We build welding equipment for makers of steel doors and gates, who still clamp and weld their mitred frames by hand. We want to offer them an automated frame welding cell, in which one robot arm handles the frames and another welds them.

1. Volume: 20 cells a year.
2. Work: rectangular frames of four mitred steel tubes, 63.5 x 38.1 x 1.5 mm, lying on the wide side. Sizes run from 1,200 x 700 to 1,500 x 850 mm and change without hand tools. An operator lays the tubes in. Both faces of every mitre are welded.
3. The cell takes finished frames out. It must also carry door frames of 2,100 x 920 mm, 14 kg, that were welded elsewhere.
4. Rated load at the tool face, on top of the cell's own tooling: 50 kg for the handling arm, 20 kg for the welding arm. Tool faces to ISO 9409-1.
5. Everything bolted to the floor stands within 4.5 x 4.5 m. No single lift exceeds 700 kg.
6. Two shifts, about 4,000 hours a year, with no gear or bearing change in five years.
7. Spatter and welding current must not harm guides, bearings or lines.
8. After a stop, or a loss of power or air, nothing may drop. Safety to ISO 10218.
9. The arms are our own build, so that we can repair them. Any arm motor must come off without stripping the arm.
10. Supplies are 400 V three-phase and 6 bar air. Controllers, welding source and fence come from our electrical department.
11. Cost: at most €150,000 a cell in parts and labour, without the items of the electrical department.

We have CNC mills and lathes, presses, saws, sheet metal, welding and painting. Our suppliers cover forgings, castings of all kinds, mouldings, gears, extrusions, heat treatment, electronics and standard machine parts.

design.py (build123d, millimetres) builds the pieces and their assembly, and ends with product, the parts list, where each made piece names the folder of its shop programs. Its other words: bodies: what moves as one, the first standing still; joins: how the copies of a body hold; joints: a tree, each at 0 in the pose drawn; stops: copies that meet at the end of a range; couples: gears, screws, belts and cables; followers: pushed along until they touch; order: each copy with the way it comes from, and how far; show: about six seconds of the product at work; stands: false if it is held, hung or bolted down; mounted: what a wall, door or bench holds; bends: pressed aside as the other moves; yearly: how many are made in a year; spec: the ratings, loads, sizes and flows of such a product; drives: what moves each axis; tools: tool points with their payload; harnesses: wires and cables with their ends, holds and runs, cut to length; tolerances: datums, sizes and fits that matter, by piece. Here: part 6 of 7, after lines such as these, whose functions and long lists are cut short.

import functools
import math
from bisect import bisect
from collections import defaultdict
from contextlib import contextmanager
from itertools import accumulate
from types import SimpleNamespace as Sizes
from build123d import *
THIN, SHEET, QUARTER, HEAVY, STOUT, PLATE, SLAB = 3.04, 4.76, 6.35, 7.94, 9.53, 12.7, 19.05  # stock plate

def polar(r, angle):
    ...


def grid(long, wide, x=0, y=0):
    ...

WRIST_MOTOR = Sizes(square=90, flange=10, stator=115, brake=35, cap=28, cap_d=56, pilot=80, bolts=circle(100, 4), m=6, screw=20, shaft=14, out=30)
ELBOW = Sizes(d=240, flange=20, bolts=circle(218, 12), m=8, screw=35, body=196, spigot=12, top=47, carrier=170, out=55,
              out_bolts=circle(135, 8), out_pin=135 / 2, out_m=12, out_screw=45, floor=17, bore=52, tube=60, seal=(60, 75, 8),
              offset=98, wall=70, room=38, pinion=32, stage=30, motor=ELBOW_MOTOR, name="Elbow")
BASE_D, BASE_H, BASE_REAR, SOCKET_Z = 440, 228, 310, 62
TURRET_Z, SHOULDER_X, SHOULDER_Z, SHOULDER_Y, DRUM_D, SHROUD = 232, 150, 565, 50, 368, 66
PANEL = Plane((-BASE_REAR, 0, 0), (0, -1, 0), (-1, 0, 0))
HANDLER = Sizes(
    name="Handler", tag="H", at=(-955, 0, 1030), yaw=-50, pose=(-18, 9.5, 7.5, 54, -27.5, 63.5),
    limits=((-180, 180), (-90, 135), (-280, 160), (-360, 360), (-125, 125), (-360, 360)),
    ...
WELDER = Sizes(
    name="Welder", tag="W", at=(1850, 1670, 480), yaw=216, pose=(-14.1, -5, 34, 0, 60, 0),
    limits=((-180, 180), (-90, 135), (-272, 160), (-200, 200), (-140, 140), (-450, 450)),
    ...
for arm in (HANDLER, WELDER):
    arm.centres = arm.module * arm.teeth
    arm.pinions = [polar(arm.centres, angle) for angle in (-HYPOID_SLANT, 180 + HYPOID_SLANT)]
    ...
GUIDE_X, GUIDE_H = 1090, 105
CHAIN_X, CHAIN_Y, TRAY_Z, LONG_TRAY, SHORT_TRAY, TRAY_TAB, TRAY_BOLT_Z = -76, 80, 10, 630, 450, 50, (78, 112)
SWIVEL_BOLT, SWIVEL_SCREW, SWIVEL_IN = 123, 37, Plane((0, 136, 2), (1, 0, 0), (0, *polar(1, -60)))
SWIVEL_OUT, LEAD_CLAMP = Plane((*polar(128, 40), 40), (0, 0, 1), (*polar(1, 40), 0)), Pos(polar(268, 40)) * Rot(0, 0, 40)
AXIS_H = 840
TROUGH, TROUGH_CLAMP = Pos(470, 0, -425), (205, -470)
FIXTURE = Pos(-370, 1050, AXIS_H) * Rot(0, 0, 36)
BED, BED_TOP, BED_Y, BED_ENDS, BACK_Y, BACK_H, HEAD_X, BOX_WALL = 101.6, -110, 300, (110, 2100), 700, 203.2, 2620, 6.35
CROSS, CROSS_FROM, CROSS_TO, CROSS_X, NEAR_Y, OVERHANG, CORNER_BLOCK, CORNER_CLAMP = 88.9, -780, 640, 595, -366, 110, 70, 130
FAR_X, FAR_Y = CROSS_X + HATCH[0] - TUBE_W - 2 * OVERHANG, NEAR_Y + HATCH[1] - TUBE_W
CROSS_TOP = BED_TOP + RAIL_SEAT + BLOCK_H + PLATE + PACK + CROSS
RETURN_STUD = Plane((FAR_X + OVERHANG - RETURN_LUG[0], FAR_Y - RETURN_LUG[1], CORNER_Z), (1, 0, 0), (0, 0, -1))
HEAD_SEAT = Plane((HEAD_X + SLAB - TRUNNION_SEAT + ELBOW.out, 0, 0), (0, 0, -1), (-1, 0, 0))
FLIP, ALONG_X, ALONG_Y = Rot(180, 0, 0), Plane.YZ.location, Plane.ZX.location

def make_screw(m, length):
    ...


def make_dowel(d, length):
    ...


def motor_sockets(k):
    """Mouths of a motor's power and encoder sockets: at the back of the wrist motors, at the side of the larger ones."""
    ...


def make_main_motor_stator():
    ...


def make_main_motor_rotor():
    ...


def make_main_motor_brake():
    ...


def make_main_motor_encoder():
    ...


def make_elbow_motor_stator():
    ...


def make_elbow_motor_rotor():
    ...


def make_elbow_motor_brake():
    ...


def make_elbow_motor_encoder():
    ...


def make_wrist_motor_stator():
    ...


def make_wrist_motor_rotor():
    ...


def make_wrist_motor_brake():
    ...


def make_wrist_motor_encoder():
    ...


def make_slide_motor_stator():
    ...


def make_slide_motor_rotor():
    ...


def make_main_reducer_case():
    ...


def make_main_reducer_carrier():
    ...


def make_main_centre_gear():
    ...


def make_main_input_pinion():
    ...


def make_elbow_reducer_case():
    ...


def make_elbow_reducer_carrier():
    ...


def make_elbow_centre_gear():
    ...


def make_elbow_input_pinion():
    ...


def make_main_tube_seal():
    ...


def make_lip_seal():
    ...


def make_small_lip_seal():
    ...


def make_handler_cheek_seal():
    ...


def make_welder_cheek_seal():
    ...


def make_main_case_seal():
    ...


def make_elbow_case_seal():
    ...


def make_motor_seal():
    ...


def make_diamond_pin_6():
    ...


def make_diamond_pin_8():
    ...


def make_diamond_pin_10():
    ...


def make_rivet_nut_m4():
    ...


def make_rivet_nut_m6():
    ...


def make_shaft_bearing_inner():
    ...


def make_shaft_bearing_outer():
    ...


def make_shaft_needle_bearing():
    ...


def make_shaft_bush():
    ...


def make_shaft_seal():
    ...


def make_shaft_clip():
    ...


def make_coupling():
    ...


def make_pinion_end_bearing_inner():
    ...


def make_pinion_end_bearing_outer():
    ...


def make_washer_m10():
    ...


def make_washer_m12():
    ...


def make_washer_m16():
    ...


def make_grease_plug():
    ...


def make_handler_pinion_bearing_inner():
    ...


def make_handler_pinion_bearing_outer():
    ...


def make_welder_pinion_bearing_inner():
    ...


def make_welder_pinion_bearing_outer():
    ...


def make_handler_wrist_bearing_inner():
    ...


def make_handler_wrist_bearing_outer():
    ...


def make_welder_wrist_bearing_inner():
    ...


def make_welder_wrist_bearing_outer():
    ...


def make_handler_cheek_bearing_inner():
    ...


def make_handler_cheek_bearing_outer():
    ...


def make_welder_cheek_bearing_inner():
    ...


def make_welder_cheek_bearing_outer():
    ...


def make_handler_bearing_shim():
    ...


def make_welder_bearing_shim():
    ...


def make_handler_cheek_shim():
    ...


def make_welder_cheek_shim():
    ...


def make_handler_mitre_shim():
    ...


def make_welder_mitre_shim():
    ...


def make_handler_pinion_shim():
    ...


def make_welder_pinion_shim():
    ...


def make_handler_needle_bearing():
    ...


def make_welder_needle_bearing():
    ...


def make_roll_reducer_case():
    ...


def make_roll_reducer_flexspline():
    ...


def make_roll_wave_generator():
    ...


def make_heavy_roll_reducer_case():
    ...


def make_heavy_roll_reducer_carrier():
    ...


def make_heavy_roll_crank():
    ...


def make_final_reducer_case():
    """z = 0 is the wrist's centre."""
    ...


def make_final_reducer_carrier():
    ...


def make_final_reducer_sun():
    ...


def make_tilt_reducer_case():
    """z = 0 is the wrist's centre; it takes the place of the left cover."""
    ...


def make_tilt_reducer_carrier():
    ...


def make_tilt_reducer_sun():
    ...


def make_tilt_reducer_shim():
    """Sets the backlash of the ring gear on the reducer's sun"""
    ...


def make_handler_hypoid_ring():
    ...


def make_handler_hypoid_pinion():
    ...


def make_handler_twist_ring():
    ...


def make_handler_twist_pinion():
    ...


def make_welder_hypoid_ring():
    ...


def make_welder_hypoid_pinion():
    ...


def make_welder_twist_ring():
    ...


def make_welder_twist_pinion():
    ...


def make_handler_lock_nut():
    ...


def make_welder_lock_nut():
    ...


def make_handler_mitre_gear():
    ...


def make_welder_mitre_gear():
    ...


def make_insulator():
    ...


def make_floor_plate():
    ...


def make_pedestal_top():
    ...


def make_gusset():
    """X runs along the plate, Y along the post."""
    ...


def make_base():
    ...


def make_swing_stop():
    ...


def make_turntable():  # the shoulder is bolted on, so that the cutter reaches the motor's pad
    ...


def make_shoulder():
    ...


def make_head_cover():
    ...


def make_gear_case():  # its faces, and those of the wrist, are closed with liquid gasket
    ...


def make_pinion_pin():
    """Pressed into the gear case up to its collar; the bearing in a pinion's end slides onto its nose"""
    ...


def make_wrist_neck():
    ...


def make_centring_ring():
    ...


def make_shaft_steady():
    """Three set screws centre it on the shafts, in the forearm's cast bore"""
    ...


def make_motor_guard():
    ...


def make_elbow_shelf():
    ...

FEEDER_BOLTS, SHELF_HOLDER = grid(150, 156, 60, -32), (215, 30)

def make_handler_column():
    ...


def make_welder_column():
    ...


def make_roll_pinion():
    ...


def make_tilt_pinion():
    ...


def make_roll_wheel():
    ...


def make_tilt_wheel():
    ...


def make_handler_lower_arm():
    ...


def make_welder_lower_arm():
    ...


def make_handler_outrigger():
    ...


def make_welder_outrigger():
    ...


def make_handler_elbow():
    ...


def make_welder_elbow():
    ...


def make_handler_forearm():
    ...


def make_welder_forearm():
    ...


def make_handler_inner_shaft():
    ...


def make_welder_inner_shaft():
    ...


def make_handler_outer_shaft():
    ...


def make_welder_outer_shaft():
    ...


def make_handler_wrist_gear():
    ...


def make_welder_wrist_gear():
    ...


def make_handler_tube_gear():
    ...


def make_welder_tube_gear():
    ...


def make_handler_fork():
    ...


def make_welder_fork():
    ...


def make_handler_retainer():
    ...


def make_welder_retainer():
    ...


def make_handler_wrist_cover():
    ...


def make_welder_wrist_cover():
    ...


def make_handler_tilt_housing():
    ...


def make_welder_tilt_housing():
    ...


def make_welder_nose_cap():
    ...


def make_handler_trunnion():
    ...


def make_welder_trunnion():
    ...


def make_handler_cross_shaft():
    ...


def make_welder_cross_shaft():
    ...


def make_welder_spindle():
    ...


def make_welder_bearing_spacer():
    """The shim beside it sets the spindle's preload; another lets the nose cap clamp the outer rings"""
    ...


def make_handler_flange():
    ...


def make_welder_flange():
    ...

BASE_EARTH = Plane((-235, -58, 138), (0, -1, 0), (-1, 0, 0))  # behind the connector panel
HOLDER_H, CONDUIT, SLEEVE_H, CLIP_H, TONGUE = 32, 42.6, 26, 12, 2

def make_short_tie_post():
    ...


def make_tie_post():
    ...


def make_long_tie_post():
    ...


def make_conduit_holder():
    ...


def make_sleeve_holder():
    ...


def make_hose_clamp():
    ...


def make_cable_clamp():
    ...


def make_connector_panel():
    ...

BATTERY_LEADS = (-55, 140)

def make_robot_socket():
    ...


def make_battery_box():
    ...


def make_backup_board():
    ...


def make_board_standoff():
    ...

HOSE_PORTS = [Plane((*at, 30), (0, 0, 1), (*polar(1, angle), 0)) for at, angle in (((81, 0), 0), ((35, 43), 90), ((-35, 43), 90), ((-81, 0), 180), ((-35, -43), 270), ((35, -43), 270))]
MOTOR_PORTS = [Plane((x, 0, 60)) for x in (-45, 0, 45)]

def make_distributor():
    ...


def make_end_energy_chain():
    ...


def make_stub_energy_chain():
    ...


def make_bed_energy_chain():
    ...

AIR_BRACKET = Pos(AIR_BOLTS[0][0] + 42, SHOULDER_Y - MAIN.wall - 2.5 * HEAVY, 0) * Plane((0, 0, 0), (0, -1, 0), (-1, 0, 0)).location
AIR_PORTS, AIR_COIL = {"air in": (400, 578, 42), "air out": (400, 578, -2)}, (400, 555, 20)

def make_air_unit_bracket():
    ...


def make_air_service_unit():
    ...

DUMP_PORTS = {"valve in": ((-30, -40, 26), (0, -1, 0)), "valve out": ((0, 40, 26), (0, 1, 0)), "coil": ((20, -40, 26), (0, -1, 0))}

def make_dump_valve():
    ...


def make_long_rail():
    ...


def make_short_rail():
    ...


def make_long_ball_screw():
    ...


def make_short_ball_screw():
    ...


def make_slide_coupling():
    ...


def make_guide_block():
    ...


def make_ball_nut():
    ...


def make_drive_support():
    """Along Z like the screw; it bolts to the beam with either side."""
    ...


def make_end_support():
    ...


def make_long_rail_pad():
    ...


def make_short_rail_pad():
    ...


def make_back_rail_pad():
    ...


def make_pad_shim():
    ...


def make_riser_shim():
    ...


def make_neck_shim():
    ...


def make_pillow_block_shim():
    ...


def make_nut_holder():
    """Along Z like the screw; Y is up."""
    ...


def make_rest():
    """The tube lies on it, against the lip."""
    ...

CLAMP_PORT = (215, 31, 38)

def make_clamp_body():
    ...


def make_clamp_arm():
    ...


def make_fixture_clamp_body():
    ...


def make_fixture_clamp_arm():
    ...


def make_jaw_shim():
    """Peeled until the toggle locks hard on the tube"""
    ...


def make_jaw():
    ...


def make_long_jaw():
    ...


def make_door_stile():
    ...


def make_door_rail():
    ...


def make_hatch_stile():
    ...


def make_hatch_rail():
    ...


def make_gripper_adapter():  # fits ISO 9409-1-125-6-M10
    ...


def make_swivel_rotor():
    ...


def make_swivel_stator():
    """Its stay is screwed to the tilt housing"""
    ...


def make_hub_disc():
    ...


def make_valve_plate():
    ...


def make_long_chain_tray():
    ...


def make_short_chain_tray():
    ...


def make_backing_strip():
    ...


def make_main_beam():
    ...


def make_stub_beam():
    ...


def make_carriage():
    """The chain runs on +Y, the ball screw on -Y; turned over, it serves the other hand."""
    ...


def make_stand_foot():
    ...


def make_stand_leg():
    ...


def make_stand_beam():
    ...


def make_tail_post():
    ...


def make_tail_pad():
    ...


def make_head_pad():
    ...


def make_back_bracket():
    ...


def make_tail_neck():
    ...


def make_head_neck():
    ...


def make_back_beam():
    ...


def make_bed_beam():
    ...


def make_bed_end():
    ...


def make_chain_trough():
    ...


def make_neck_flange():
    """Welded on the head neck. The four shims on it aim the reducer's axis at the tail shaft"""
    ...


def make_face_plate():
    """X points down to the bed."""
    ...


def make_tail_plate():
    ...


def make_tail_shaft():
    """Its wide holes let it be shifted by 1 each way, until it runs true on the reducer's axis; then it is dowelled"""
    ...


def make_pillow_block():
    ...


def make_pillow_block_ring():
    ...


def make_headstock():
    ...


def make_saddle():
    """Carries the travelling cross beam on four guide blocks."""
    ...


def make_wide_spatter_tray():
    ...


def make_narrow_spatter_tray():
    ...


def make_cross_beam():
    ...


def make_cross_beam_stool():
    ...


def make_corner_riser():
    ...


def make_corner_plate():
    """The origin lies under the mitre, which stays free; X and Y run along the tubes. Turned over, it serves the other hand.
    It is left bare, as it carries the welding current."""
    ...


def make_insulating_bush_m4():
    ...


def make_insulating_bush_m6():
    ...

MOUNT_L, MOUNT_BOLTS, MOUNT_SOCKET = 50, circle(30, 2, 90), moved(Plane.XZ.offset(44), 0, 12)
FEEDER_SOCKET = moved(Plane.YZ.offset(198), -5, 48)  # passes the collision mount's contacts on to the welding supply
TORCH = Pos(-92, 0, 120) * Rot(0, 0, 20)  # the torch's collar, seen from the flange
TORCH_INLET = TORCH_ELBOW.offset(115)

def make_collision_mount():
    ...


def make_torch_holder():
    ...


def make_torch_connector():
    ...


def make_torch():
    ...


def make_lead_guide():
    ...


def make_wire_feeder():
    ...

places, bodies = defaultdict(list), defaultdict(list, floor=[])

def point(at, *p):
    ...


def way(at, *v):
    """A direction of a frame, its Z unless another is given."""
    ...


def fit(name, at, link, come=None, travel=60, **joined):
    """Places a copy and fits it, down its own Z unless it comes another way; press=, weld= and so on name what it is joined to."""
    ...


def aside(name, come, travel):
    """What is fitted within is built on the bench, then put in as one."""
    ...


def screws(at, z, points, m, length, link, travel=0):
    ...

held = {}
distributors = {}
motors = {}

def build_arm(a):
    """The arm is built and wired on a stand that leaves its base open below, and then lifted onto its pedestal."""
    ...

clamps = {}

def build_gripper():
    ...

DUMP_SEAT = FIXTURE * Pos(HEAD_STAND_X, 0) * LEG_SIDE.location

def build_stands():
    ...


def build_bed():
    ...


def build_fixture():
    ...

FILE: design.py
def build_torch():
    a = WELDER
    fit("Wire feeder", a.shelf, a.links[3])
    screws(a.shelf, 6, FEEDER_BOLTS, 8, 16, a.links[3])
    fit("Collision mount", a.tool, a.links[6])
    screws(a.tool, 9, a.tool_bolts, 6, 16, a.links[6], 60)
    with aside("torch", way(a.tool, -1, 0, 0), 80):
        collar = fit("Torch holder", a.tool, a.links[6])
        fit("Torch", a.tool * TORCH, a.links[6], travel=120, clamp=collar)
        fit("Torch connector", a.tool * TORCH, a.links[6], way(a.tool * FLIP))
    screws(a.tool, MOUNT_L + 10, MOUNT_BOLTS, 6, 20, a.links[6])
    fit("Lead guide", a.forearm * Pos(GUIDE_X, 0), a.links[4])
    screws(a.forearm, 56, grid(40, 0, GUIDE_X), 6, 16, a.links[4])


build_stands()
build_bed()
build_fixture()
build_arm(HANDLER)
build_gripper()
build_arm(WELDER)
build_torch()


# ---------------------------------------------------------------- Wiring

# Cut list: the free length of each run, by the end or hold that it leads to
CUT_LIST = {
    "Handler": {"screens": 44, "base": 70, "backup": 120, "arm": 890, "H1p": 310, "H1e": 340, "H2p": 435, "H2e": 420, "elbow": 1800, "fan3": 165, "H3p": 580, "H3e": 430, "H4p": 225, "H4e": 225, "H5p": 240, "H5e": 220, "H6p": 290, "H6e": 280, "H head": 543, "guard": 555, "H arm": 990, "shelf": 1320, "H shoulder": 815, "air in": 675, "air out": 725, "earth": 130, "turret": 1250, "arm earth": 105, "coil": 650, "wrist": 1920, "swivel": 127},
    "Handler battery": {"board": 50},
    "right clamp": {"right tray": 150, "out": 205, "right carriage": 968, "right tail": 182, "right tab": 334},
    "stub clamp": {"stub tray": 340, "out": 205, "stub carriage": 678, "stub tail": 183, "stub tab": 334},
    "left clamp": {"beam": 480, "out": 205, "left tray": 215, "left carriage": 968, "left tail": 182, "left tab": 334},
    "turnover motor": {"fan": 580, "turnoverp": 280, "turnovere": 300},
    "weld return": {"return": 1865, "out": 460},
    "fixture supply": {"valve in": 615, "coil": 590, "in": 690, "valve out": 235, "bed end": 1530, "out": 460},
    "travelling beam": {"bed 0": 495, "feed": 695, "out": 340, "bed 1": 612, "saddle": 972, "trough": 445},
    "length slide motor": {"bed 2": 710, "out": 590},
    "tail width slide motor": {"tail 0": 345, "tail 1": 421, "out": 470},
    "tail front": {"out": 590},
    "tail front link": {"out": 368},
    "tail back": {"out": 440},
    "tail back link": {"out": 368},
    "head width slide motor": {"head 0": 345, "head 1": 421, "out": 470},
    "head front": {"out": 660},
    "head front link": {"out": 368},
    "head back": {"out": 440},
    "head back link": {"out": 368},
    "Welder": {"screens": 44, "base": 70, "backup": 120, "arm": 865, "W1p": 310, "W1e": 340, "W2p": 435, "W2e": 420, "elbow": 2060, "fan3": 165, "W3p": 580, "W3e": 430, "W4p": 225, "W4e": 220, "W5p": 245, "W5e": 225, "W6p": 295, "W6e": 280, "earth": 130, "turret": 1250, "arm earth": 105},
    "Welder battery": {"board": 50},
    "welding supply": {"W head": 1340, "high": 91, "out": 1270, "inlet": 1090, "pedestal": 720, "W shoulder": 1900},
    "torch lead": {"branch": 141, "signal": 120, "guide": 970, "split": 1630, "out": 60, "mount": 145},
    "right slide motor": {"out": 355},
    "left slide motor": {"out": 415},
    "stub slide motor": {"stub 1": 297, "stub 0": 575, "out": 355},
    "hub": {"lead": 145, "out": 245},
}

harnesses = []


def spot(at, p, along, **more):
    return {"at": point(at, *p), "along": way(at, *along), **more}


def outlet(on, by, at, p=(0, 0, 0), out=(0, 0, 1), **more):
    return {**({"on": on} if on else {}), "by": by, "at": point(at, *p), "out": way(at, *out), **more}


def via(at, *points):
    return [point(at, *p) for p in points]


def run(start, end, *points, **how):
    return start, end, points, how


def harness(name, ends, runs, holds={}, **content):
    used = {stop: (held | holds)[stop] for r in runs for stop in r[:2] if stop not in ends}
    laid = [{"via": [start, CUT_LIST.get(name, {}).get(end, 0), *points, end], **how} for start, end, points, how in runs]
    harnesses.append({"name": name, "ends": ends, "holds": used, "runs": laid, **content})


def motor_ends(axis):
    m = motors[axis]
    power, signal = (m.at * socket.location for socket in motor_sockets(m.kind))
    return {axis + "p": outlet(m.parts[2], "M17 7" if m.kind is WRIST_MOTOR else "M23 6", power, keyed="axis label"), axis + "e": outlet(m.parts[3], "M12 8", signal, keyed="axis label")}


ENCODER_CORES = [("5V", "red", 0.3), ("0V", "black", 0.3), ("D+", "white", 0.02), ("D-", "green", 0.02), ("VBAK", "pink", 0.01), ("GND", "grey", 0.01)]


def motor_cables(axis, source, first, signal_source, signal_first):
    """Power with brake, and encoder with battery; each has its screen, which lies on the plugs' shells. Their cores take the sources' pins from `first` on."""
    size, d, amps = {174: (4, 13, 14), 130: (2.5, 11, 10.5), 90: (1, 8.8, 5)}[motors[axis].kind.square]
    power = [("U", "brown", amps), ("V", "black", amps), ("W", "grey", amps), ("PE", "green-yellow", 0), ("BRK+", "red 0.5 mm2", 1), ("BRK-", "blue 0.5 mm2", 1)]
    cores = lambda nets, start: [[f"{axis}_{net}", str(start + k), str(k + 1), colour, load] for k, (net, colour, load) in enumerate(nets)]
    return [{"kind": f"6x{size} screened robot cable", "d": d, "from": source, "to": axis + "p", "cores": cores(power, first)},
            {"kind": "6x0.25 screened twisted pair robot cable", "d": 6, "from": signal_source, "to": axis + "e", "cores": cores(ENCODER_CORES, signal_first)}]


def arm_harness(a):
    """From the base socket through the three hollow reducers to all six motors"""
    base, turret, arm, upper = a.base, a.turret, a.shoulder, a.elbow
    j1, j2, j3, *wrist = a.axes
    ends = {"socket": outlet(a.socket, "heavy-duty 72", base * PANEL.location, (0, SOCKET_Z, -1), (0, 0, -1), row=way(base, 0, 1, 0), amps=25, fitted_in_place=True),
            "backup": {"board": a.board, "ref": "J2"},
            "screens": spot(base, (-205, 0, SOCKET_Z), (1, 0, 0), by="strip")}  # the encoder cables' jackets end here; drain wires take their screens to the socket's shell
    for name, screw, at, out in zip(("earth", "arm earth"), a.earths, (base * BASE_EARTH.location, arm * ALONG_Y * a.earth_seat.location), ((0, -1, 0.5), (0.3, 1, 0.8))):
        ends[name] = outlet(screw, "ring M8", at, out=out, row=way(at), after=screw)
    for axis in a.axes:
        ends |= motor_ends(axis)
    holds = {"base": spot(base, (-135, 0, SOCKET_Z), (1, 0, 0), tie=a.posts[0]),
             "turret": spot(turret, (0, -135, 410), (0, -1, 0), tie=a.posts[1]),
             "arm": spot(arm, (-21, 222 + a.raised, 116), (0, 0, 1), tie=a.posts[2]),
             "elbow": spot(upper, (40, -200, 81), (-0.9, 0, 0.45), tie=a.posts[3]), "fan3": spot(upper, (-90, -200, 170), (-1, 0, 0))}
    runs = [run("socket", "screens"), run("screens", "base"), run("screens", "backup", point(base, -245, 0, 100)), run("screens", "earth", point(base, -245, -50, 75)), run("arm", "arm earth"),
            # A full turn of slack in the base spreads axis 1's twist over 1.25 m
            run("base", "turret", *via(base, *((*polar(135, angle), 55) for angle in (215, 270, 330, 30, 90)), (-45, 80, 65), (-35, 10, 100), (0, 0, 170)), *via(turret, (0, 0, 300), (0, -40, 385)), cover="braid"),
            run("turret", "arm", *via(turret, (0, -260, 490), (50, -215, 590), (140, -110, 580), (SHOULDER_X, -30, SHOULDER_Z)), *via(arm, (0, 120, 0), (-8, 200 + a.raised, 35)), cover="braid"),
            # A loop swings round axis 3 and takes most of its 215 degrees each way; some 85 are left as twist, over 1.2 m. It hangs bare beside the motor
            run("arm", "elbow", *via(arm, (0, a.mid, 300), (0, a.mid + 5, a.lower - 200), (0, 205 + a.raised, a.lower - 35)), *via(upper, (0, 120, 0), (0, -70, 0), (-5, -165, -25), (-15, -220, -130), (70, -225, -215), (180, -220, -140), (160, -205, 0)), cover="braid"),
            run("elbow", "fan3", cover="braid"),
            run("turret", j1 + "p", point(turret, -65, -260, 455)), run("turret", j1 + "e", point(turret, -70, -230, 500)),
            run("turret", j2 + "p", *via(turret, (20, -270, 330), (95, -270, 205))), run("turret", j2 + "e", *via(turret, (20, -290, 380), (110, -310, 280))),
            run("fan3", j3 + "p", *via(upper, (-200, -190, 60), (-190, -160, -170))), run("fan3", j3 + "e", *via(upper, (-185, -205, 70), (-170, -195, -110)))]
    for end in (axis + kind for axis in wrist for kind in "pe"):
        y, z = tuple((upper.inverse() * Pos(ends[end]["at"])).position)[1:]
        runs.append(run("fan3", end, point(upper, -165, (y - 200) / 2, (z + 170) / 2)))
    cables = [cable for k, axis in enumerate(a.axes) for cable in motor_cables(axis, "socket", 10 * k + 1, "screens", 6 * k + 1)]
    if a is HANDLER:  # its dress pack: air by way of the service unit, supply and bus, to the swivel behind the gripper
        unit, conduit = turret * AIR_BRACKET, "conduit 32"
        ends |= {port: outlet("Air service unit-1", "fitting", unit, at, (1, 0, 0)) for port, at in AIR_PORTS.items()}
        ends["coil"] = outlet("Air service unit-1", "M12 4", unit, AIR_COIL, (1, 0, 0))
        ends["swivel"] = outlet("Swivel stator-1", "M23 6", a.swivel * SWIVEL_IN.location)
        runs += [*(run("turret", port, *via(turret, (70, -360, 390), (290 - z, -510, 460))) for port, (_, _, z) in (AIR_PORTS | {"coil": AIR_COIL}).items()), run("turret", "guard", *via(turret, (-90, -250, 395), (-250, -160, 400))),
                 run("guard", "H shoulder", *via(turret, (-250, 300, 410), (-50, 430, 420)), cover="braid"), run("H shoulder", "H arm", point(arm, 60, a.hub_y + 190, 170), cover=conduit), run("H arm", "H head", cover=conduit),
                 run("H head", "shelf", *via(upper, (-120, 330, 330), (-170, 50, 450), (20, -70, 420)), cover=conduit), run("shelf", "wrist", *via(upper, (450, 330, 620), (900, 430, 580)), cover=conduit),  # cut for the whole range of axis 4, and so it bows out further than this job needs
                 run("wrist", "swivel", cover=conduit)]  # clamped on the tilt axis, it comes to the plug from behind, clear of all that turns with the gripper
        cables += [AIR_HOSE | {"from": "socket", "to": "air in"}, AIR_HOSE | {"from": "air out", "to": "swivel"}, bus_cable("5x0.75 screened", 7, 4, 61) | {"from": "socket", "to": "swivel"}, dump_cable("socket", 66)]
    sources = lambda k: [f"socket.{10 * k + pin}" for pin in range(7, 11)] + [f"backup.{2 * k + pin}" for pin in (1, 2)]
    wires = [[f"{net}>" * source.startswith("backup") + f"{axis}_{net}", source, f"screens.{6 * k + pin}", f"0.25 mm2 flex {colour}", amps]
             for k, axis in enumerate(a.axes) for pin, (source, (net, colour, amps)) in enumerate(zip(sources(k), ENCODER_CORES), 1)]
    wires += [["PE", f"socket.{pin}", f"{lug}.1", "4 mm2 flex green-yellow"] for pin, lug in ((72, "earth"), (71, "arm earth"))]
    harness(a.name, ends, runs, holds, after=a.posts[3], wires=wires, cables=cables)
    harness(a.name + " battery", {"cells": outlet(a.battery, "lead", base * PANEL.location, (*BATTERY_LEADS, -2), (0, 0, -1)), "board": {"board": a.board, "ref": "J1"}}, [run("cells", "board")],
            after=a.battery, wires=[["VBAT", "cells.1", "board.1", "AWG24 red", 0.05], ["GND", "cells.2", "board.2", "AWG24 black", 0.05]])


AIR_HOSE = {"kind": "PU hose 8x6 black", "d": 8, "from": "in", "to": "out"}


def bus_cable(kind, d, amps, first=1):
    nets = (("+48V", "brown", amps), ("+24V", "white", 1), ("0V", "blue", amps + 1), ("CAN_H", "black", 0.05), ("CAN_L", "grey", 0.05))
    return {"kind": kind + " twisted pair robot cable", "d": d, "from": "in", "to": "out", "cores": [[net, str(first + k), str(k + 1), colour, load] for k, (net, colour, load) in enumerate(nets)]}


def dump_cable(source, first):
    return {"kind": "2x0.5 robot cable", "d": 4.6, "from": source, "to": "coil", "cores": [["AIR_ON", str(first), "4", "black", 0.2], ["AIR_0V", str(first + 1), "3", "blue", 0.2]]}


def service_line(name, start, end, *runs, colour="black"):
    """An air hose and the supply and bus cable, side by side; they share a hybrid plug at each socket."""
    harness(name, {"in": start, "out": end}, runs, cables=[AIR_HOSE | {"kind": "PU hose 8x6 " + colour}, bus_cable("5x0.75", 6, 4)])


def motor_line(axis, source, socket, *runs):
    box, m = distributors[source], motors[axis]
    ends = {"in": outlet(box.copy, "M12 power", box.at * MOTOR_PORTS[socket].location, keyed="axis label"), "out": outlet(m.parts[0], "M12 power", m.at, (26, 0, -61), (1, 0, 0))}
    harness(axis + " motor", ends, runs, cables=[bus_cable("5x0.75 screened", 7, 2.5)])


def hose_port(source, k):
    return outlet(distributors[source].copy, "M23 6", distributors[source].at * HOSE_PORTS[k].location, keyed="port label")


def clamp_port(name, side):
    x, y, z = CLAMP_PORT
    return outlet(clamps[name].body, "M23 6", clamps[name].at, (x, side * y, z), (0, side, 0))


def gripper_lines():
    hub = HANDLER.tool
    service_line("hub", outlet("Swivel rotor-1", "lead", hub * SWIVEL_OUT.location), hose_port("gripper", 1), run("in", "lead"), run("lead", "out", *via(hub, (285, 270, 60), (280, 290, 90))))
    leads = {"right": (0, [run("in", "right tray")]), "stub": (2, [run("in", "stub tray", *via(hub, (170, 250, 50), (40, 265, 25)))]),
             "left": (3, [run("in", "beam", *via(hub, (95, 110, 195), (20, 75, 195), (-80, 55, 140))), run("beam", "left tray")])}
    for name, (port, runs) in leads.items():
        at, side = clamps[name + " jaw"].at, -1 if name == "left" else 1
        service_line(name + " clamp", hose_port("gripper", port) | ({"exit": way(hub)} if name == "left" else {}), clamp_port(name + " jaw", -side), *runs,
                     run(name + " tray", name + " carriage", point(at, 229 if name == "stub" else 129, side * CHAIN_Y, -96), chain=True),
                     run(name + " carriage", name + " tail", cover="red conduit 26"), run(name + " tail", name + " tab", cover="red conduit 26"), run(name + " tab", "out", cover="red sleeve"), colour="green")
    for name, x, socket in (("right", 64, 1), ("left", -64, 0)):
        motor_line(name + " slide", "gripper", socket, run("in", "out", *via(hub, (170 + x / 2, 85, 240), (x + 40, -25, 270))))
    motor_line("stub slide", "gripper", 2, run("in", "stub 0", *via(hub, (280, 210, 190), (250, 290, 60), (110, 330, 15))), run("stub 0", "stub 1"), run("stub 1", "out", *via(hub, (110, 820, 35), (215, 865, 75))))

def fixture_lines():
    at, back = FIXTURE, HEAD_SEAT.origin.X + ELBOW.wall
    duct = lambda y: outlet(None, "open", at, (back + 420, y, 20 - AXIS_H), (0, 0, 1))
    hollow = lambda y: via(at, (back + 380, y, -130), (back + 200, y, 5), (back, y, 0), (HEAD_X - 40, y, 0))
    harness("turnover motor", {"in": duct(-230), **motor_ends("turnover")}, [run("in", "fan"), run("fan", "turnoverp"), run("fan", "turnovere")],
            {"fan": spot(at, (back + 230, -260, -300), (-0.3, 0, 1))}, cables=motor_cables("turnover", "in", 1, "in", 7))
    harness("weld return", {"in": duct(-30), "out": outlet("Corner plate-4", "ring M8", at * RETURN_STUD.location, out=(1, 0, 0), row=[0, 0, -1])},
            [run("in", "return", *hollow(9)), run("return", "out", *via(at, (FAR_X + 290, 90, -80), (FAR_X + 260, 190, 10), (FAR_X + 170, 235, 55)))],
            after="Corner plate-4", wires=[["WELD_RETURN", "in.1", "out.1", "70 mm2 flex black", 130]])  # 130 A welds these 1.5 mm walls
    valve = {name: outlet("Dump valve-1", "M12 4" if name == "coil" else "fitting", DUMP_SEAT, *port) for name, port in DUMP_PORTS.items()}
    harness("fixture supply", {"in": duct(120), **valve, "out": hose_port("head", 5)},
            [run("in", "valve in", *via(DUMP_SEAT, (60, -150, 330), (-20, -190, 120))), run("in", "coil", *via(DUMP_SEAT, (100, -150, 330), (30, -210, 120))),
             run("stand", "in", point(DUMP_SEAT, 120, -20, 150)), run("stand", "valve out"),
             run("stand", "bed end", *via(at, (back + 120, 130, -200), (back + 340, 60, -80), (back + 200, -9, 5), (back, -9, 0), (HEAD_X - 40, -9, 0))), run("bed end", "out", *via(at, (FAR_X + 230, -20, -130), (FAR_X + 120, 80, -210)))],
            cables=[AIR_HOSE | {"to": "valve in"}, AIR_HOSE | {"from": "valve out"}, bus_cable("5x0.75", 6, 4), dump_cable("in", 6)])
    spatter = "white sleeve"  # glass fibre in silicone, on every line that sees the arc
    service_line("travelling beam", hose_port("head", 3), hose_port("tail", 3), run("in", "bed 0", *via(at, (FAR_X + 80, -160, -70), (FAR_X + 40, -210, -230))), run("bed 0", "bed 1"), run("bed 1", "trough"),
                 run("trough", "saddle", point(at, 246, TROUGH_CLAMP[1], -239), chain=True), run("saddle", "feed", *via(at, (CROSS_X + 95, -470, -130), (CROSS_X + 55, -510, -225), (CROSS_X - 45, -590, -140)), cover=spatter), run("feed", "out", cover=spatter))
    motor_line("length slide", "head", 1, run("in", "bed 2", *via(at, (FAR_X + 220, 20, -130), (FAR_X + 90, -250, -235))), run("bed 2", "out", *via(at, (1500, -220, -235), (1420, -90, -190))))
    for end, x, inward in (("tail", CROSS_X, 1), ("head", FAR_X, -1)):
        beam = lambda *points: via(at, *((x + inward * u, v, CROSS_TOP + w) for u, v, w in points))
        motor_line(end + " width slide", end, 0, run("in", end + " 0", *beam((-200, -50, -45))), run(end + " 0", end + " 1"), run(end + " 1", "out", *beam((-20, -735, -110), (170, -735, -115)), cover=spatter))
        feeds = {"front": (2 if inward > 0 else 4, beam((-110, 20, -215), (-250, -10, -140), (-325, -30, 20))), "back": (0, beam((-125, 255, -35), (-200, 170, 20), (-270, 100, 85)))}
        for row, across in (("front", 1), ("back", -1)):
            corner, hand, (port, points) = f"{end} {row}", inward * across, feeds[row]
            service_line(corner, hose_port(end, port), clamp_port(corner + " rail jaw", -hand), run("in", "out", *points, cover=spatter), colour="white")
            service_line(corner + " link", clamp_port(corner + " rail jaw", hand), clamp_port(corner + " stile jaw", -hand), run("in", "out", cover=spatter), colour="white")


def welding_lines():  # their loops are cut for the whole ranges of the axes, and so are longer than this job needs
    a, feeder, conduit = WELDER, "Wire feeder-1", "conduit 32"
    harness("welding supply", {"in": outlet(None, "open", a.base, (-380, 120, 5 - a.at[2])), "out": outlet(feeder, "mould", a.shelf, (-60, -20, 60), (-1, 0, 0)), "inlet": outlet(feeder, "fitting", a.shelf, (-60, -32, 150), (-1, 0, 0))},
            [run("in", "pedestal", cover=conduit),
             run("pedestal", "W shoulder", *via(a.base, (280, 300, -150), (540, 330, -120), (430, 320, 130)), cover=conduit),
             run("W shoulder", "W head", point(a.shoulder, 90, a.hub_y + 260, a.lower / 2), cover=conduit), run("W head", "high", cover=conduit), run("high", "out", point(a.elbow, -220, 150, 330)), run("high", "inlet", point(a.elbow, -320, 150, 400), cover="braid")],
            {"high": spot(a.cover, (90, 0, HEAVY + HOLDER_H), (1, 0, 0))},
            cables=[{"kind": "black welding robot cable: 50 mm2 conductor, gas hose, 14-core control cable, collision mount's 4 cores", "d": 20, "from": "in", "to": "out"},
                    {"kind": "wire liner hose 8x4 black", "d": 8, "from": "in", "to": "inlet"}])
    contacts = [[f"COLLISION_{net}", str(pin), str(pin), colour, 0.05] for pin, (net, colour) in enumerate((("A1", "brown"), ("A2", "white"), ("B1", "blue"), ("B2", "black")), 1)]
    harness("torch lead", {"in": outlet(feeder, "mould", a.shelf, (190, -32, 90), (1, 0, 0)), "out": outlet("Torch connector-1", "mould", a.tool * TORCH * TORCH_INLET.location),
                           "signal": outlet(feeder, "M12 4", a.shelf * FEEDER_SOCKET.location), "mount": outlet("Collision mount-1", "M8 4", a.tool * MOUNT_SOCKET.location)},
            [run("in", "branch"), run("branch", "signal"), run("branch", "guide", cover="sleeve"), run("guide", "split", *via(a.forearm, (1300, -130, 30), (1600, -380, 0), (1830, -330, 40)), cover="sleeve"),
             run("split", "out"), run("split", "mount")],
            {"branch": spot(a.shelf, (330, -32, 80), (1, 0, 0)), "guide": spot(a.forearm, (GUIDE_X, 0, GUIDE_H), (1, 0, 0), by="Lead guide-1"),
             "split": spot(a.tool * TORCH * TORCH_INLET.location, (0, 0, 60), (0, 0, -1))},
            cables=[{"kind": "torch lead, torsion robot cable: liner, gas and 350 A conductor", "d": 20, "from": "in", "to": "out"},
                    {"kind": "4x0.25 screened twisted pair robot cable, blue", "d": 5.3, "from": "signal", "to": "mount", "cores": contacts}])


arm_harness(HANDLER)
gripper_lines()
fixture_lines()
arm_harness(WELDER)
welding_lines()


def axes(a, *angles):
    return dict(zip(a.axes, angles))


if __name__ == "__main__":
    assembly = Compound(children=[
        *[at * make_main_motor_stator() for at in places["Main motor stator"]],  # Main motor stator
        *[at * make_main_motor_rotor() for at in places["Main motor rotor"]],  # Main motor rotor
        *[at * make_main_motor_brake() for at in places["Main motor brake"]],  # Main motor brake
        *[at * make_main_motor_encoder() for at in places["Main motor encoder"]],  # Main motor encoder
        *[at * make_elbow_motor_stator() for at in places["Elbow motor stator"]],  # Elbow motor stator
        *[at * make_elbow_motor_rotor() for at in places["Elbow motor rotor"]],  # Elbow motor rotor
        *[at * make_elbow_motor_brake() for at in places["Elbow motor brake"]],  # Elbow motor brake
        *[at * make_elbow_motor_encoder() for at in places["Elbow motor encoder"]],  # Elbow motor encoder
        *[at * make_wrist_motor_stator() for at in places["Wrist motor stator"]],  # Wrist motor stator
        *[at * make_wrist_motor_rotor() for at in places["Wrist motor rotor"]],  # Wrist motor rotor
        *[at * make_wrist_motor_brake() for at in places["Wrist motor brake"]],  # Wrist motor brake
        *[at * make_wrist_motor_encoder() for at in places["Wrist motor encoder"]],  # Wrist motor encoder
        *[at * make_slide_motor_stator() for at in places["Slide motor stator"]],  # Slide motor stator
        *[at * make_slide_motor_rotor() for at in places["Slide motor rotor"]],  # Slide motor rotor
        *[at * make_main_reducer_case() for at in places["Main reducer case"]],  # Main reducer case
        *[at * make_main_reducer_carrier() for at in places["Main reducer carrier"]],  # Main reducer carrier
        *[at * make_main_centre_gear() for at in places["Main centre gear"]],  # Main centre gear
        *[at * make_main_input_pinion() for at in places["Main input pinion"]],  # Main input pinion
        *[at * make_elbow_reducer_case() for at in places["Elbow reducer case"]],  # Elbow reducer case
        *[at * make_elbow_reducer_carrier() for at in places["Elbow reducer carrier"]],  # Elbow reducer carrier
        *[at * make_elbow_centre_gear() for at in places["Elbow centre gear"]],  # Elbow centre gear
        *[at * make_elbow_input_pinion() for at in places["Elbow input pinion"]],  # Elbow input pinion
        *[at * make_main_tube_seal() for at in places["Main tube seal"]],  # Main tube seal
        *[at * make_lip_seal() for at in places["Lip seal"]],  # Lip seal
        *[at * make_small_lip_seal() for at in places["Small lip seal"]],  # Small lip seal
        *[at * make_handler_cheek_seal() for at in places["Handler cheek seal"]],  # Handler cheek seal
        *[at * make_welder_cheek_seal() for at in places["Welder cheek seal"]],  # Welder cheek seal
        *[at * make_main_case_seal() for at in places["Main case seal"]],  # Main case seal
        *[at * make_elbow_case_seal() for at in places["Elbow case seal"]],  # Elbow case seal
        *[at * make_motor_seal() for at in places["Motor seal"]],  # Motor seal
        *[at * make_rivet_nut_m4() for at in places["Rivet nut M4"]],  # Rivet nut M4
        *[at * make_rivet_nut_m6() for at in places["Rivet nut M6"]],  # Rivet nut M6
        *[at * make_shaft_bearing_inner() for at in places["Shaft bearing inner"]],  # Shaft bearing inner
        *[at * make_shaft_bearing_outer() for at in places["Shaft bearing outer"]],  # Shaft bearing outer
        *[at * make_shaft_needle_bearing() for at in places["Shaft needle bearing"]],  # Shaft needle bearing
        *[at * make_shaft_bush() for at in places["Shaft bush"]],  # Shaft bush
        *[at * make_shaft_seal() for at in places["Shaft seal"]],  # Shaft seal
        *[at * make_shaft_clip() for at in places["Shaft clip"]],  # Shaft clip
        *[at * make_coupling() for at in places["Coupling"]],  # Coupling
        *[at * make_pinion_end_bearing_inner() for at in places["Pinion end bearing inner"]],  # Pinion end bearing inner
        *[at * make_pinion_end_bearing_outer() for at in places["Pinion end bearing outer"]],  # Pinion end bearing outer
        *[at * make_washer_m10() for at in places["Washer M10"]],  # Washer M10
        *[at * make_washer_m12() for at in places["Washer M12"]],  # Washer M12
        *[at * make_washer_m16() for at in places["Washer M16"]],  # Washer M16
        *[at * make_grease_plug() for at in places["Grease plug"]],  # Grease plug
        *[at * make_handler_pinion_bearing_inner() for at in places["Handler pinion bearing inner"]],  # Handler pinion bearing inner
        *[at * make_handler_pinion_bearing_outer() for at in places["Handler pinion bearing outer"]],  # Handler pinion bearing outer
        *[at * make_welder_pinion_bearing_inner() for at in places["Welder pinion bearing inner"]],  # Welder pinion bearing inner
        *[at * make_welder_pinion_bearing_outer() for at in places["Welder pinion bearing outer"]],  # Welder pinion bearing outer
        *[at * make_handler_wrist_bearing_inner() for at in places["Handler wrist bearing inner"]],  # Handler wrist bearing inner
        *[at * make_handler_wrist_bearing_outer() for at in places["Handler wrist bearing outer"]],  # Handler wrist bearing outer
        *[at * make_welder_wrist_bearing_inner() for at in places["Welder wrist bearing inner"]],  # Welder wrist bearing inner
        *[at * make_welder_wrist_bearing_outer() for at in places["Welder wrist bearing outer"]],  # Welder wrist bearing outer
        *[at * make_handler_cheek_bearing_inner() for at in places["Handler cheek bearing inner"]],  # Handler cheek bearing inner
        *[at * make_handler_cheek_bearing_outer() for at in places["Handler cheek bearing outer"]],  # Handler cheek bearing outer
        *[at * make_welder_cheek_bearing_inner() for at in places["Welder cheek bearing inner"]],  # Welder cheek bearing inner
        *[at * make_welder_cheek_bearing_outer() for at in places["Welder cheek bearing outer"]],  # Welder cheek bearing outer
        *[at * make_handler_bearing_shim() for at in places["Handler bearing shim"]],  # Handler bearing shim
        *[at * make_welder_bearing_shim() for at in places["Welder bearing shim"]],  # Welder bearing shim
        *[at * make_handler_cheek_shim() for at in places["Handler cheek shim"]],  # Handler cheek shim
        *[at * make_welder_cheek_shim() for at in places["Welder cheek shim"]],  # Welder cheek shim
        *[at * make_handler_mitre_shim() for at in places["Handler mitre shim"]],  # Handler mitre shim
        *[at * make_welder_mitre_shim() for at in places["Welder mitre shim"]],  # Welder mitre shim
        *[at * make_handler_pinion_shim() for at in places["Handler pinion shim"]],  # Handler pinion shim
        *[at * make_welder_pinion_shim() for at in places["Welder pinion shim"]],  # Welder pinion shim
        *[at * make_handler_needle_bearing() for at in places["Handler needle bearing"]],  # Handler needle bearing
        *[at * make_welder_needle_bearing() for at in places["Welder needle bearing"]],  # Welder needle bearing
        *[at * make_roll_reducer_case() for at in places["Roll reducer case"]],  # Roll reducer case
        *[at * make_roll_reducer_flexspline() for at in places["Roll reducer flexspline"]],  # Roll reducer flexspline
        *[at * make_roll_wave_generator() for at in places["Roll wave generator"]],  # Roll wave generator
        *[at * make_heavy_roll_reducer_case() for at in places["Heavy roll reducer case"]],  # Heavy roll reducer case
        *[at * make_heavy_roll_reducer_carrier() for at in places["Heavy roll reducer carrier"]],  # Heavy roll reducer carrier
        *[at * make_heavy_roll_crank() for at in places["Heavy roll crank"]],  # Heavy roll crank
        *[at * make_final_reducer_case() for at in places["Final reducer case"]],  # Final reducer case
        *[at * make_final_reducer_carrier() for at in places["Final reducer carrier"]],  # Final reducer carrier
        *[at * make_final_reducer_sun() for at in places["Final reducer sun"]],  # Final reducer sun
        *[at * make_tilt_reducer_case() for at in places["Tilt reducer case"]],  # Tilt reducer case
        *[at * make_tilt_reducer_carrier() for at in places["Tilt reducer carrier"]],  # Tilt reducer carrier
        *[at * make_tilt_reducer_sun() for at in places["Tilt reducer sun"]],  # Tilt reducer sun
        *[at * make_tilt_reducer_shim() for at in places["Tilt reducer shim"]],  # Tilt reducer shim
        *[at * make_handler_hypoid_ring() for at in places["Handler hypoid ring"]],  # Handler hypoid ring
        *[at * make_handler_hypoid_pinion() for at in places["Handler hypoid pinion"]],  # Handler hypoid pinion
        *[at * make_handler_twist_ring() for at in places["Handler twist ring"]],  # Handler twist ring
        *[at * make_handler_twist_pinion() for at in places["Handler twist pinion"]],  # Handler twist pinion
        *[at * make_welder_hypoid_ring() for at in places["Welder hypoid ring"]],  # Welder hypoid ring
        *[at * make_welder_hypoid_pinion() for at in places["Welder hypoid pinion"]],  # Welder hypoid pinion
        *[at * make_welder_twist_ring() for at in places["Welder twist ring"]],  # Welder twist ring
        *[at * make_welder_twist_pinion() for at in places["Welder twist pinion"]],  # Welder twist pinion
        *[at * make_handler_lock_nut() for at in places["Handler lock nut"]],  # Handler lock nut
        *[at * make_welder_lock_nut() for at in places["Welder lock nut"]],  # Welder lock nut
        *[at * make_handler_mitre_gear() for at in places["Handler mitre gear"]],  # Handler mitre gear
        *[at * make_welder_mitre_gear() for at in places["Welder mitre gear"]],  # Welder mitre gear
        *[at * make_insulator() for at in places["Insulator"]],  # Insulator
        *[at * make_floor_plate() for at in places["Floor plate"]],  # Floor plate
        *[at * make_pedestal_top() for at in places["Pedestal top"]],  # Pedestal top
        *[at * make_gusset() for at in places["Gusset"]],  # Gusset
        *[at * make_base() for at in places["Base"]],  # Base
        *[at * make_swing_stop() for at in places["Swing stop"]],  # Swing stop
        *[at * make_turntable() for at in places["Turntable"]],  # Turntable
        *[at * make_shoulder() for at in places["Shoulder"]],  # Shoulder
        *[at * make_head_cover() for at in places["Head cover"]],  # Head cover
        *[at * make_gear_case() for at in places["Gear case"]],  # Gear case
        *[at * make_pinion_pin() for at in places["Pinion pin"]],  # Pinion pin
        *[at * make_wrist_neck() for at in places["Wrist neck"]],  # Wrist neck
        *[at * make_centring_ring() for at in places["Centring ring"]],  # Centring ring
        *[at * make_shaft_steady() for at in places["Shaft steady"]],  # Shaft steady
        *[at * make_motor_guard() for at in places["Motor guard"]],  # Motor guard
        *[at * make_elbow_shelf() for at in places["Elbow shelf"]],  # Elbow shelf
        *[at * make_handler_column() for at in places["Handler column"]],  # Handler column
        *[at * make_welder_column() for at in places["Welder column"]],  # Welder column
        *[at * make_roll_pinion() for at in places["Roll pinion"]],  # Roll pinion
        *[at * make_tilt_pinion() for at in places["Tilt pinion"]],  # Tilt pinion
        *[at * make_roll_wheel() for at in places["Roll wheel"]],  # Roll wheel
        *[at * make_tilt_wheel() for at in places["Tilt wheel"]],  # Tilt wheel
        *[at * make_handler_lower_arm() for at in places["Handler lower arm"]],  # Handler lower arm
        *[at * make_welder_lower_arm() for at in places["Welder lower arm"]],  # Welder lower arm
        *[at * make_handler_outrigger() for at in places["Handler outrigger"]],  # Handler outrigger
        *[at * make_welder_outrigger() for at in places["Welder outrigger"]],  # Welder outrigger
        *[at * make_handler_elbow() for at in places["Handler elbow"]],  # Handler elbow
        *[at * make_welder_elbow() for at in places["Welder elbow"]],  # Welder elbow
        *[at * make_handler_forearm() for at in places["Handler forearm"]],  # Handler forearm
        *[at * make_welder_forearm() for at in places["Welder forearm"]],  # Welder forearm
        *[at * make_handler_inner_shaft() for at in places["Handler inner shaft"]],  # Handler inner shaft
        *[at * make_welder_inner_shaft() for at in places["Welder inner shaft"]],  # Welder inner shaft
        *[at * make_handler_outer_shaft() for at in places["Handler outer shaft"]],  # Handler outer shaft
        *[at * make_welder_outer_shaft() for at in places["Welder outer shaft"]],  # Welder outer shaft
        *[at * make_handler_wrist_gear() for at in places["Handler wrist gear"]],  # Handler wrist gear
        *[at * make_welder_wrist_gear() for at in places["Welder wrist gear"]],  # Welder wrist gear
        *[at * make_handler_tube_gear() for at in places["Handler tube gear"]],  # Handler tube gear
        *[at * make_welder_tube_gear() for at in places["Welder tube gear"]],  # Welder tube gear
        *[at * make_handler_fork() for at in places["Handler fork"]],  # Handler fork
        *[at * make_welder_fork() for at in places["Welder fork"]],  # Welder fork
        *[at * make_handler_retainer() for at in places["Handler retainer"]],  # Handler retainer
        *[at * make_welder_retainer() for at in places["Welder retainer"]],  # Welder retainer
        *[at * make_handler_wrist_cover() for at in places["Handler wrist cover"]],  # Handler wrist cover
        *[at * make_welder_wrist_cover() for at in places["Welder wrist cover"]],  # Welder wrist cover
        *[at * make_handler_tilt_housing() for at in places["Handler tilt housing"]],  # Handler tilt housing
        *[at * make_welder_tilt_housing() for at in places["Welder tilt housing"]],  # Welder tilt housing
        *[at * make_welder_nose_cap() for at in places["Welder nose cap"]],  # Welder nose cap
        *[at * make_handler_trunnion() for at in places["Handler trunnion"]],  # Handler trunnion
        *[at * make_welder_trunnion() for at in places["Welder trunnion"]],  # Welder trunnion
        *[at * make_handler_cross_shaft() for at in places["Handler cross shaft"]],  # Handler cross shaft
        *[at * make_welder_cross_shaft() for at in places["Welder cross shaft"]],  # Welder cross shaft
        *[at * make_welder_spindle() for at in places["Welder spindle"]],  # Welder spindle
        *[at * make_welder_bearing_spacer() for at in places["Welder bearing spacer"]],  # Welder bearing spacer
        *[at * make_handler_flange() for at in places["Handler flange"]],  # Handler flange
        *[at * make_welder_flange() for at in places["Welder flange"]],  # Welder flange
        *[at * make_short_tie_post() for at in places["Short tie post"]],  # Short tie post
        *[at * make_tie_post() for at in places["Tie post"]],  # Tie post
        *[at * make_long_tie_post() for at in places["Long tie post"]],  # Long tie post
        *[at * make_conduit_holder() for at in places["Conduit holder"]],  # Conduit holder
        *[at * make_sleeve_holder() for at in places["Sleeve holder"]],  # Sleeve holder
        *[at * make_hose_clamp() for at in places["Hose clamp"]],  # Hose clamp
        *[at * make_cable_clamp() for at in places["Cable clamp"]],  # Cable clamp
        *[at * make_connector_panel() for at in places["Connector panel"]],  # Connector panel
        *[at * make_robot_socket() for at in places["Robot socket"]],  # Robot socket
        *[at * make_battery_box() for at in places["Battery box"]],  # Battery box
        *[at * make_backup_board() for at in places["Backup board"]],  # Backup board
        *[at * make_board_standoff() for at in places["Board standoff"]],  # Board standoff
        *[at * make_distributor() for at in places["Distributor"]],  # Distributor
        *[at * make_end_energy_chain() for at in places["End energy chain"]],  # End energy chain
        *[at * make_stub_energy_chain() for at in places["Stub energy chain"]],  # Stub energy chain
        *[at * make_bed_energy_chain() for at in places["Bed energy chain"]],  # Bed energy chain
        *[at * make_air_unit_bracket() for at in places["Air unit bracket"]],  # Air unit bracket
        *[at * make_air_service_unit() for at in places["Air service unit"]],  # Air service unit
        *[at * make_dump_valve() for at in places["Dump valve"]],  # Dump valve
        *[at * make_long_rail() for at in places["Long rail"]],  # Long rail
        *[at * make_short_rail() for at in places["Short rail"]],  # Short rail
        *[at * make_long_ball_screw() for at in places["Long ball screw"]],  # Long ball screw
        *[at * make_short_ball_screw() for at in places["Short ball screw"]],  # Short ball screw
        *[at * make_slide_coupling() for at in places["Slide coupling"]],  # Slide coupling
        *[at * make_guide_block() for at in places["Guide block"]],  # Guide block
        *[at * make_ball_nut() for at in places["Ball nut"]],  # Ball nut
        *[at * make_drive_support() for at in places["Drive support"]],  # Drive support
        *[at * make_end_support() for at in places["End support"]],  # End support
        *[at * make_long_rail_pad() for at in places["Long rail pad"]],  # Long rail pad
        *[at * make_short_rail_pad() for at in places["Short rail pad"]],  # Short rail pad
        *[at * make_back_rail_pad() for at in places["Back rail pad"]],  # Back rail pad
        *[at * make_pad_shim() for at in places["Pad shim"]],  # Pad shim
        *[at * make_riser_shim() for at in places["Riser shim"]],  # Riser shim
        *[at * make_neck_shim() for at in places["Neck shim"]],  # Neck shim
        *[at * make_pillow_block_shim() for at in places["Pillow block shim"]],  # Pillow block shim
        *[at * make_nut_holder() for at in places["Nut holder"]],  # Nut holder
        *[at * make_rest() for at in places["Rest"]],  # Rest
        *[at * make_clamp_body() for at in places["Clamp body"]],  # Clamp body
        *[at * make_clamp_arm() for at in places["Clamp arm"]],  # Clamp arm
        *[at * make_fixture_clamp_body() for at in places["Fixture clamp body"]],  # Fixture clamp body
        *[at * make_fixture_clamp_arm() for at in places["Fixture clamp arm"]],  # Fixture clamp arm
        *[at * make_jaw_shim() for at in places["Jaw shim"]],  # Jaw shim
        *[at * make_jaw() for at in places["Jaw"]],  # Jaw
        *[at * make_long_jaw() for at in places["Long jaw"]],  # Long jaw
        *[at * make_door_stile() for at in places["Door stile"]],  # Door stile
        *[at * make_door_rail() for at in places["Door rail"]],  # Door rail
        *[at * make_hatch_stile() for at in places["Hatch stile"]],  # Hatch stile
        *[at * make_hatch_rail() for at in places["Hatch rail"]],  # Hatch rail
        *[at * make_gripper_adapter() for at in places["Gripper adapter"]],  # Gripper adapter
        *[at * make_swivel_rotor() for at in places["Swivel rotor"]],  # Swivel rotor
        *[at * make_swivel_stator() for at in places["Swivel stator"]],  # Swivel stator
        *[at * make_hub_disc() for at in places["Hub disc"]],  # Hub disc
        *[at * make_valve_plate() for at in places["Valve plate"]],  # Valve plate
        *[at * make_long_chain_tray() for at in places["Long chain tray"]],  # Long chain tray
        *[at * make_short_chain_tray() for at in places["Short chain tray"]],  # Short chain tray
        *[at * make_backing_strip() for at in places["Backing strip"]],  # Backing strip
        *[at * make_main_beam() for at in places["Main beam"]],  # Main beam
        *[at * make_stub_beam() for at in places["Stub beam"]],  # Stub beam
        *[at * make_carriage() for at in places["Carriage"]],  # Carriage
        *[at * make_stand_foot() for at in places["Stand foot"]],  # Stand foot
        *[at * make_stand_leg() for at in places["Stand leg"]],  # Stand leg
        *[at * make_stand_beam() for at in places["Stand beam"]],  # Stand beam
        *[at * make_tail_post() for at in places["Tail post"]],  # Tail post
        *[at * make_tail_pad() for at in places["Tail pad"]],  # Tail pad
        *[at * make_head_pad() for at in places["Head pad"]],  # Head pad
        *[at * make_back_bracket() for at in places["Back bracket"]],  # Back bracket
        *[at * make_tail_neck() for at in places["Tail neck"]],  # Tail neck
        *[at * make_head_neck() for at in places["Head neck"]],  # Head neck
        *[at * make_back_beam() for at in places["Back beam"]],  # Back beam
        *[at * make_bed_beam() for at in places["Bed beam"]],  # Bed beam
        *[at * make_bed_end() for at in places["Bed end"]],  # Bed end
        *[at * make_chain_trough() for at in places["Chain trough"]],  # Chain trough
        *[at * make_neck_flange() for at in places["Neck flange"]],  # Neck flange
        *[at * make_face_plate() for at in places["Face plate"]],  # Face plate
        *[at * make_tail_plate() for at in places["Tail plate"]],  # Tail plate
        *[at * make_tail_shaft() for at in places["Tail shaft"]],  # Tail shaft
        *[at * make_pillow_block() for at in places["Pillow block"]],  # Pillow block
        *[at * make_pillow_block_ring() for at in places["Pillow block ring"]],  # Pillow block ring
        *[at * make_headstock() for at in places["Headstock"]],  # Headstock
        *[at * make_saddle() for at in places["Saddle"]],  # Saddle
        *[at * make_wide_spatter_tray() for at in places["Wide spatter tray"]],  # Wide spatter tray
        *[at * make_narrow_spatter_tray() for at in places["Narrow spatter tray"]],  # Narrow spatter tray
        *[at * make_cross_beam() for at in places["Cross beam"]],  # Cross beam
        *[at * make_cross_beam_stool() for at in places["Cross beam stool"]],  # Cross beam stool
        *[at * make_corner_riser() for at in places["Corner riser"]],  # Corner riser
        *[at * make_corner_plate() for at in places["Corner plate"]],  # Corner plate
        *[at * make_insulating_bush_m4() for at in places["Insulating bush M4"]],  # Insulating bush M4
        *[at * make_insulating_bush_m6() for at in places["Insulating bush M6"]],  # Insulating bush M6
        *[at * make_collision_mount() for at in places["Collision mount"]],  # Collision mount
        *[at * make_torch_holder() for at in places["Torch holder"]],  # Torch holder
        *[at * make_torch_connector() for at in places["Torch connector"]],  # Torch connector
        *[at * make_torch() for at in places["Torch"]],  # Torch
        *[at * make_lead_guide() for at in places["Lead guide"]],  # Lead guide
        *[at * make_wire_feeder() for at in places["Wire feeder"]],  # Wire feeder
        *[at * make_diamond_pin_6() for at in places["Diamond pin 6"]],  # Diamond pin 6
        *[at * make_diamond_pin_8() for at in places["Diamond pin 8"]],  # Diamond pin 8
        *[at * make_diamond_pin_10() for at in places["Diamond pin 10"]],  # Diamond pin 10
        *[at * make_dowel(4, 12) for at in places["Dowel 4x12"]],  # Dowel 4x12
        *[at * make_dowel(6, 18) for at in places["Dowel 6x18"]],  # Dowel 6x18
        *[at * make_dowel(8, 18) for at in places["Dowel 8x18"]],  # Dowel 8x18
        *[at * make_dowel(10, 18) for at in places["Dowel 10x18"]],  # Dowel 10x18
        *[at * make_dowel(10, 60) for at in places["Dowel 10x60"]],  # Dowel 10x60
        *[at * make_dowel(16, 32) for at in places["Dowel 16x32"]],  # Dowel 16x32
        *[at * make_screw(3, 6) for at in places["Screw M3x6"]],  # Screw M3x6
        *[at * make_screw(3, 8) for at in places["Screw M3x8"]],  # Screw M3x8
        *[at * make_screw(4, 10) for at in places["Screw M4x10"]],  # Screw M4x10
        *[at * make_screw(4, 12) for at in places["Screw M4x12"]],  # Screw M4x12
        *[at * make_screw(4, 16) for at in places["Screw M4x16"]],  # Screw M4x16
        *[at * make_screw(4, 18) for at in places["Screw M4x18"]],  # Screw M4x18
        *[at * make_screw(4, 20) for at in places["Screw M4x20"]],  # Screw M4x20
        *[at * make_screw(4, 25) for at in places["Screw M4x25"]],  # Screw M4x25
        *[at * make_screw(5, 10) for at in places["Screw M5x10"]],  # Screw M5x10
        *[at * make_screw(5, 12) for at in places["Screw M5x12"]],  # Screw M5x12
        *[at * make_screw(5, 20) for at in places["Screw M5x20"]],  # Screw M5x20
        *[at * make_screw(5, 30) for at in places["Screw M5x30"]],  # Screw M5x30
        *[at * make_screw(5, 50) for at in places["Screw M5x50"]],  # Screw M5x50
        *[at * make_screw(6, 10) for at in places["Screw M6x10"]],  # Screw M6x10
        *[at * make_screw(6, 12) for at in places["Screw M6x12"]],  # Screw M6x12
        *[at * make_screw(6, 16) for at in places["Screw M6x16"]],  # Screw M6x16
        *[at * make_screw(6, 20) for at in places["Screw M6x20"]],  # Screw M6x20
        *[at * make_screw(6, 25) for at in places["Screw M6x25"]],  # Screw M6x25
        *[at * make_screw(6, 30) for at in places["Screw M6x30"]],  # Screw M6x30
        *[at * make_screw(6, 70) for at in places["Screw M6x70"]],  # Screw M6x70
        *[at * make_screw(6, 80) for at in places["Screw M6x80"]],  # Screw M6x80
        *[at * make_screw(8, 12) for at in places["Screw M8x12"]],  # Screw M8x12
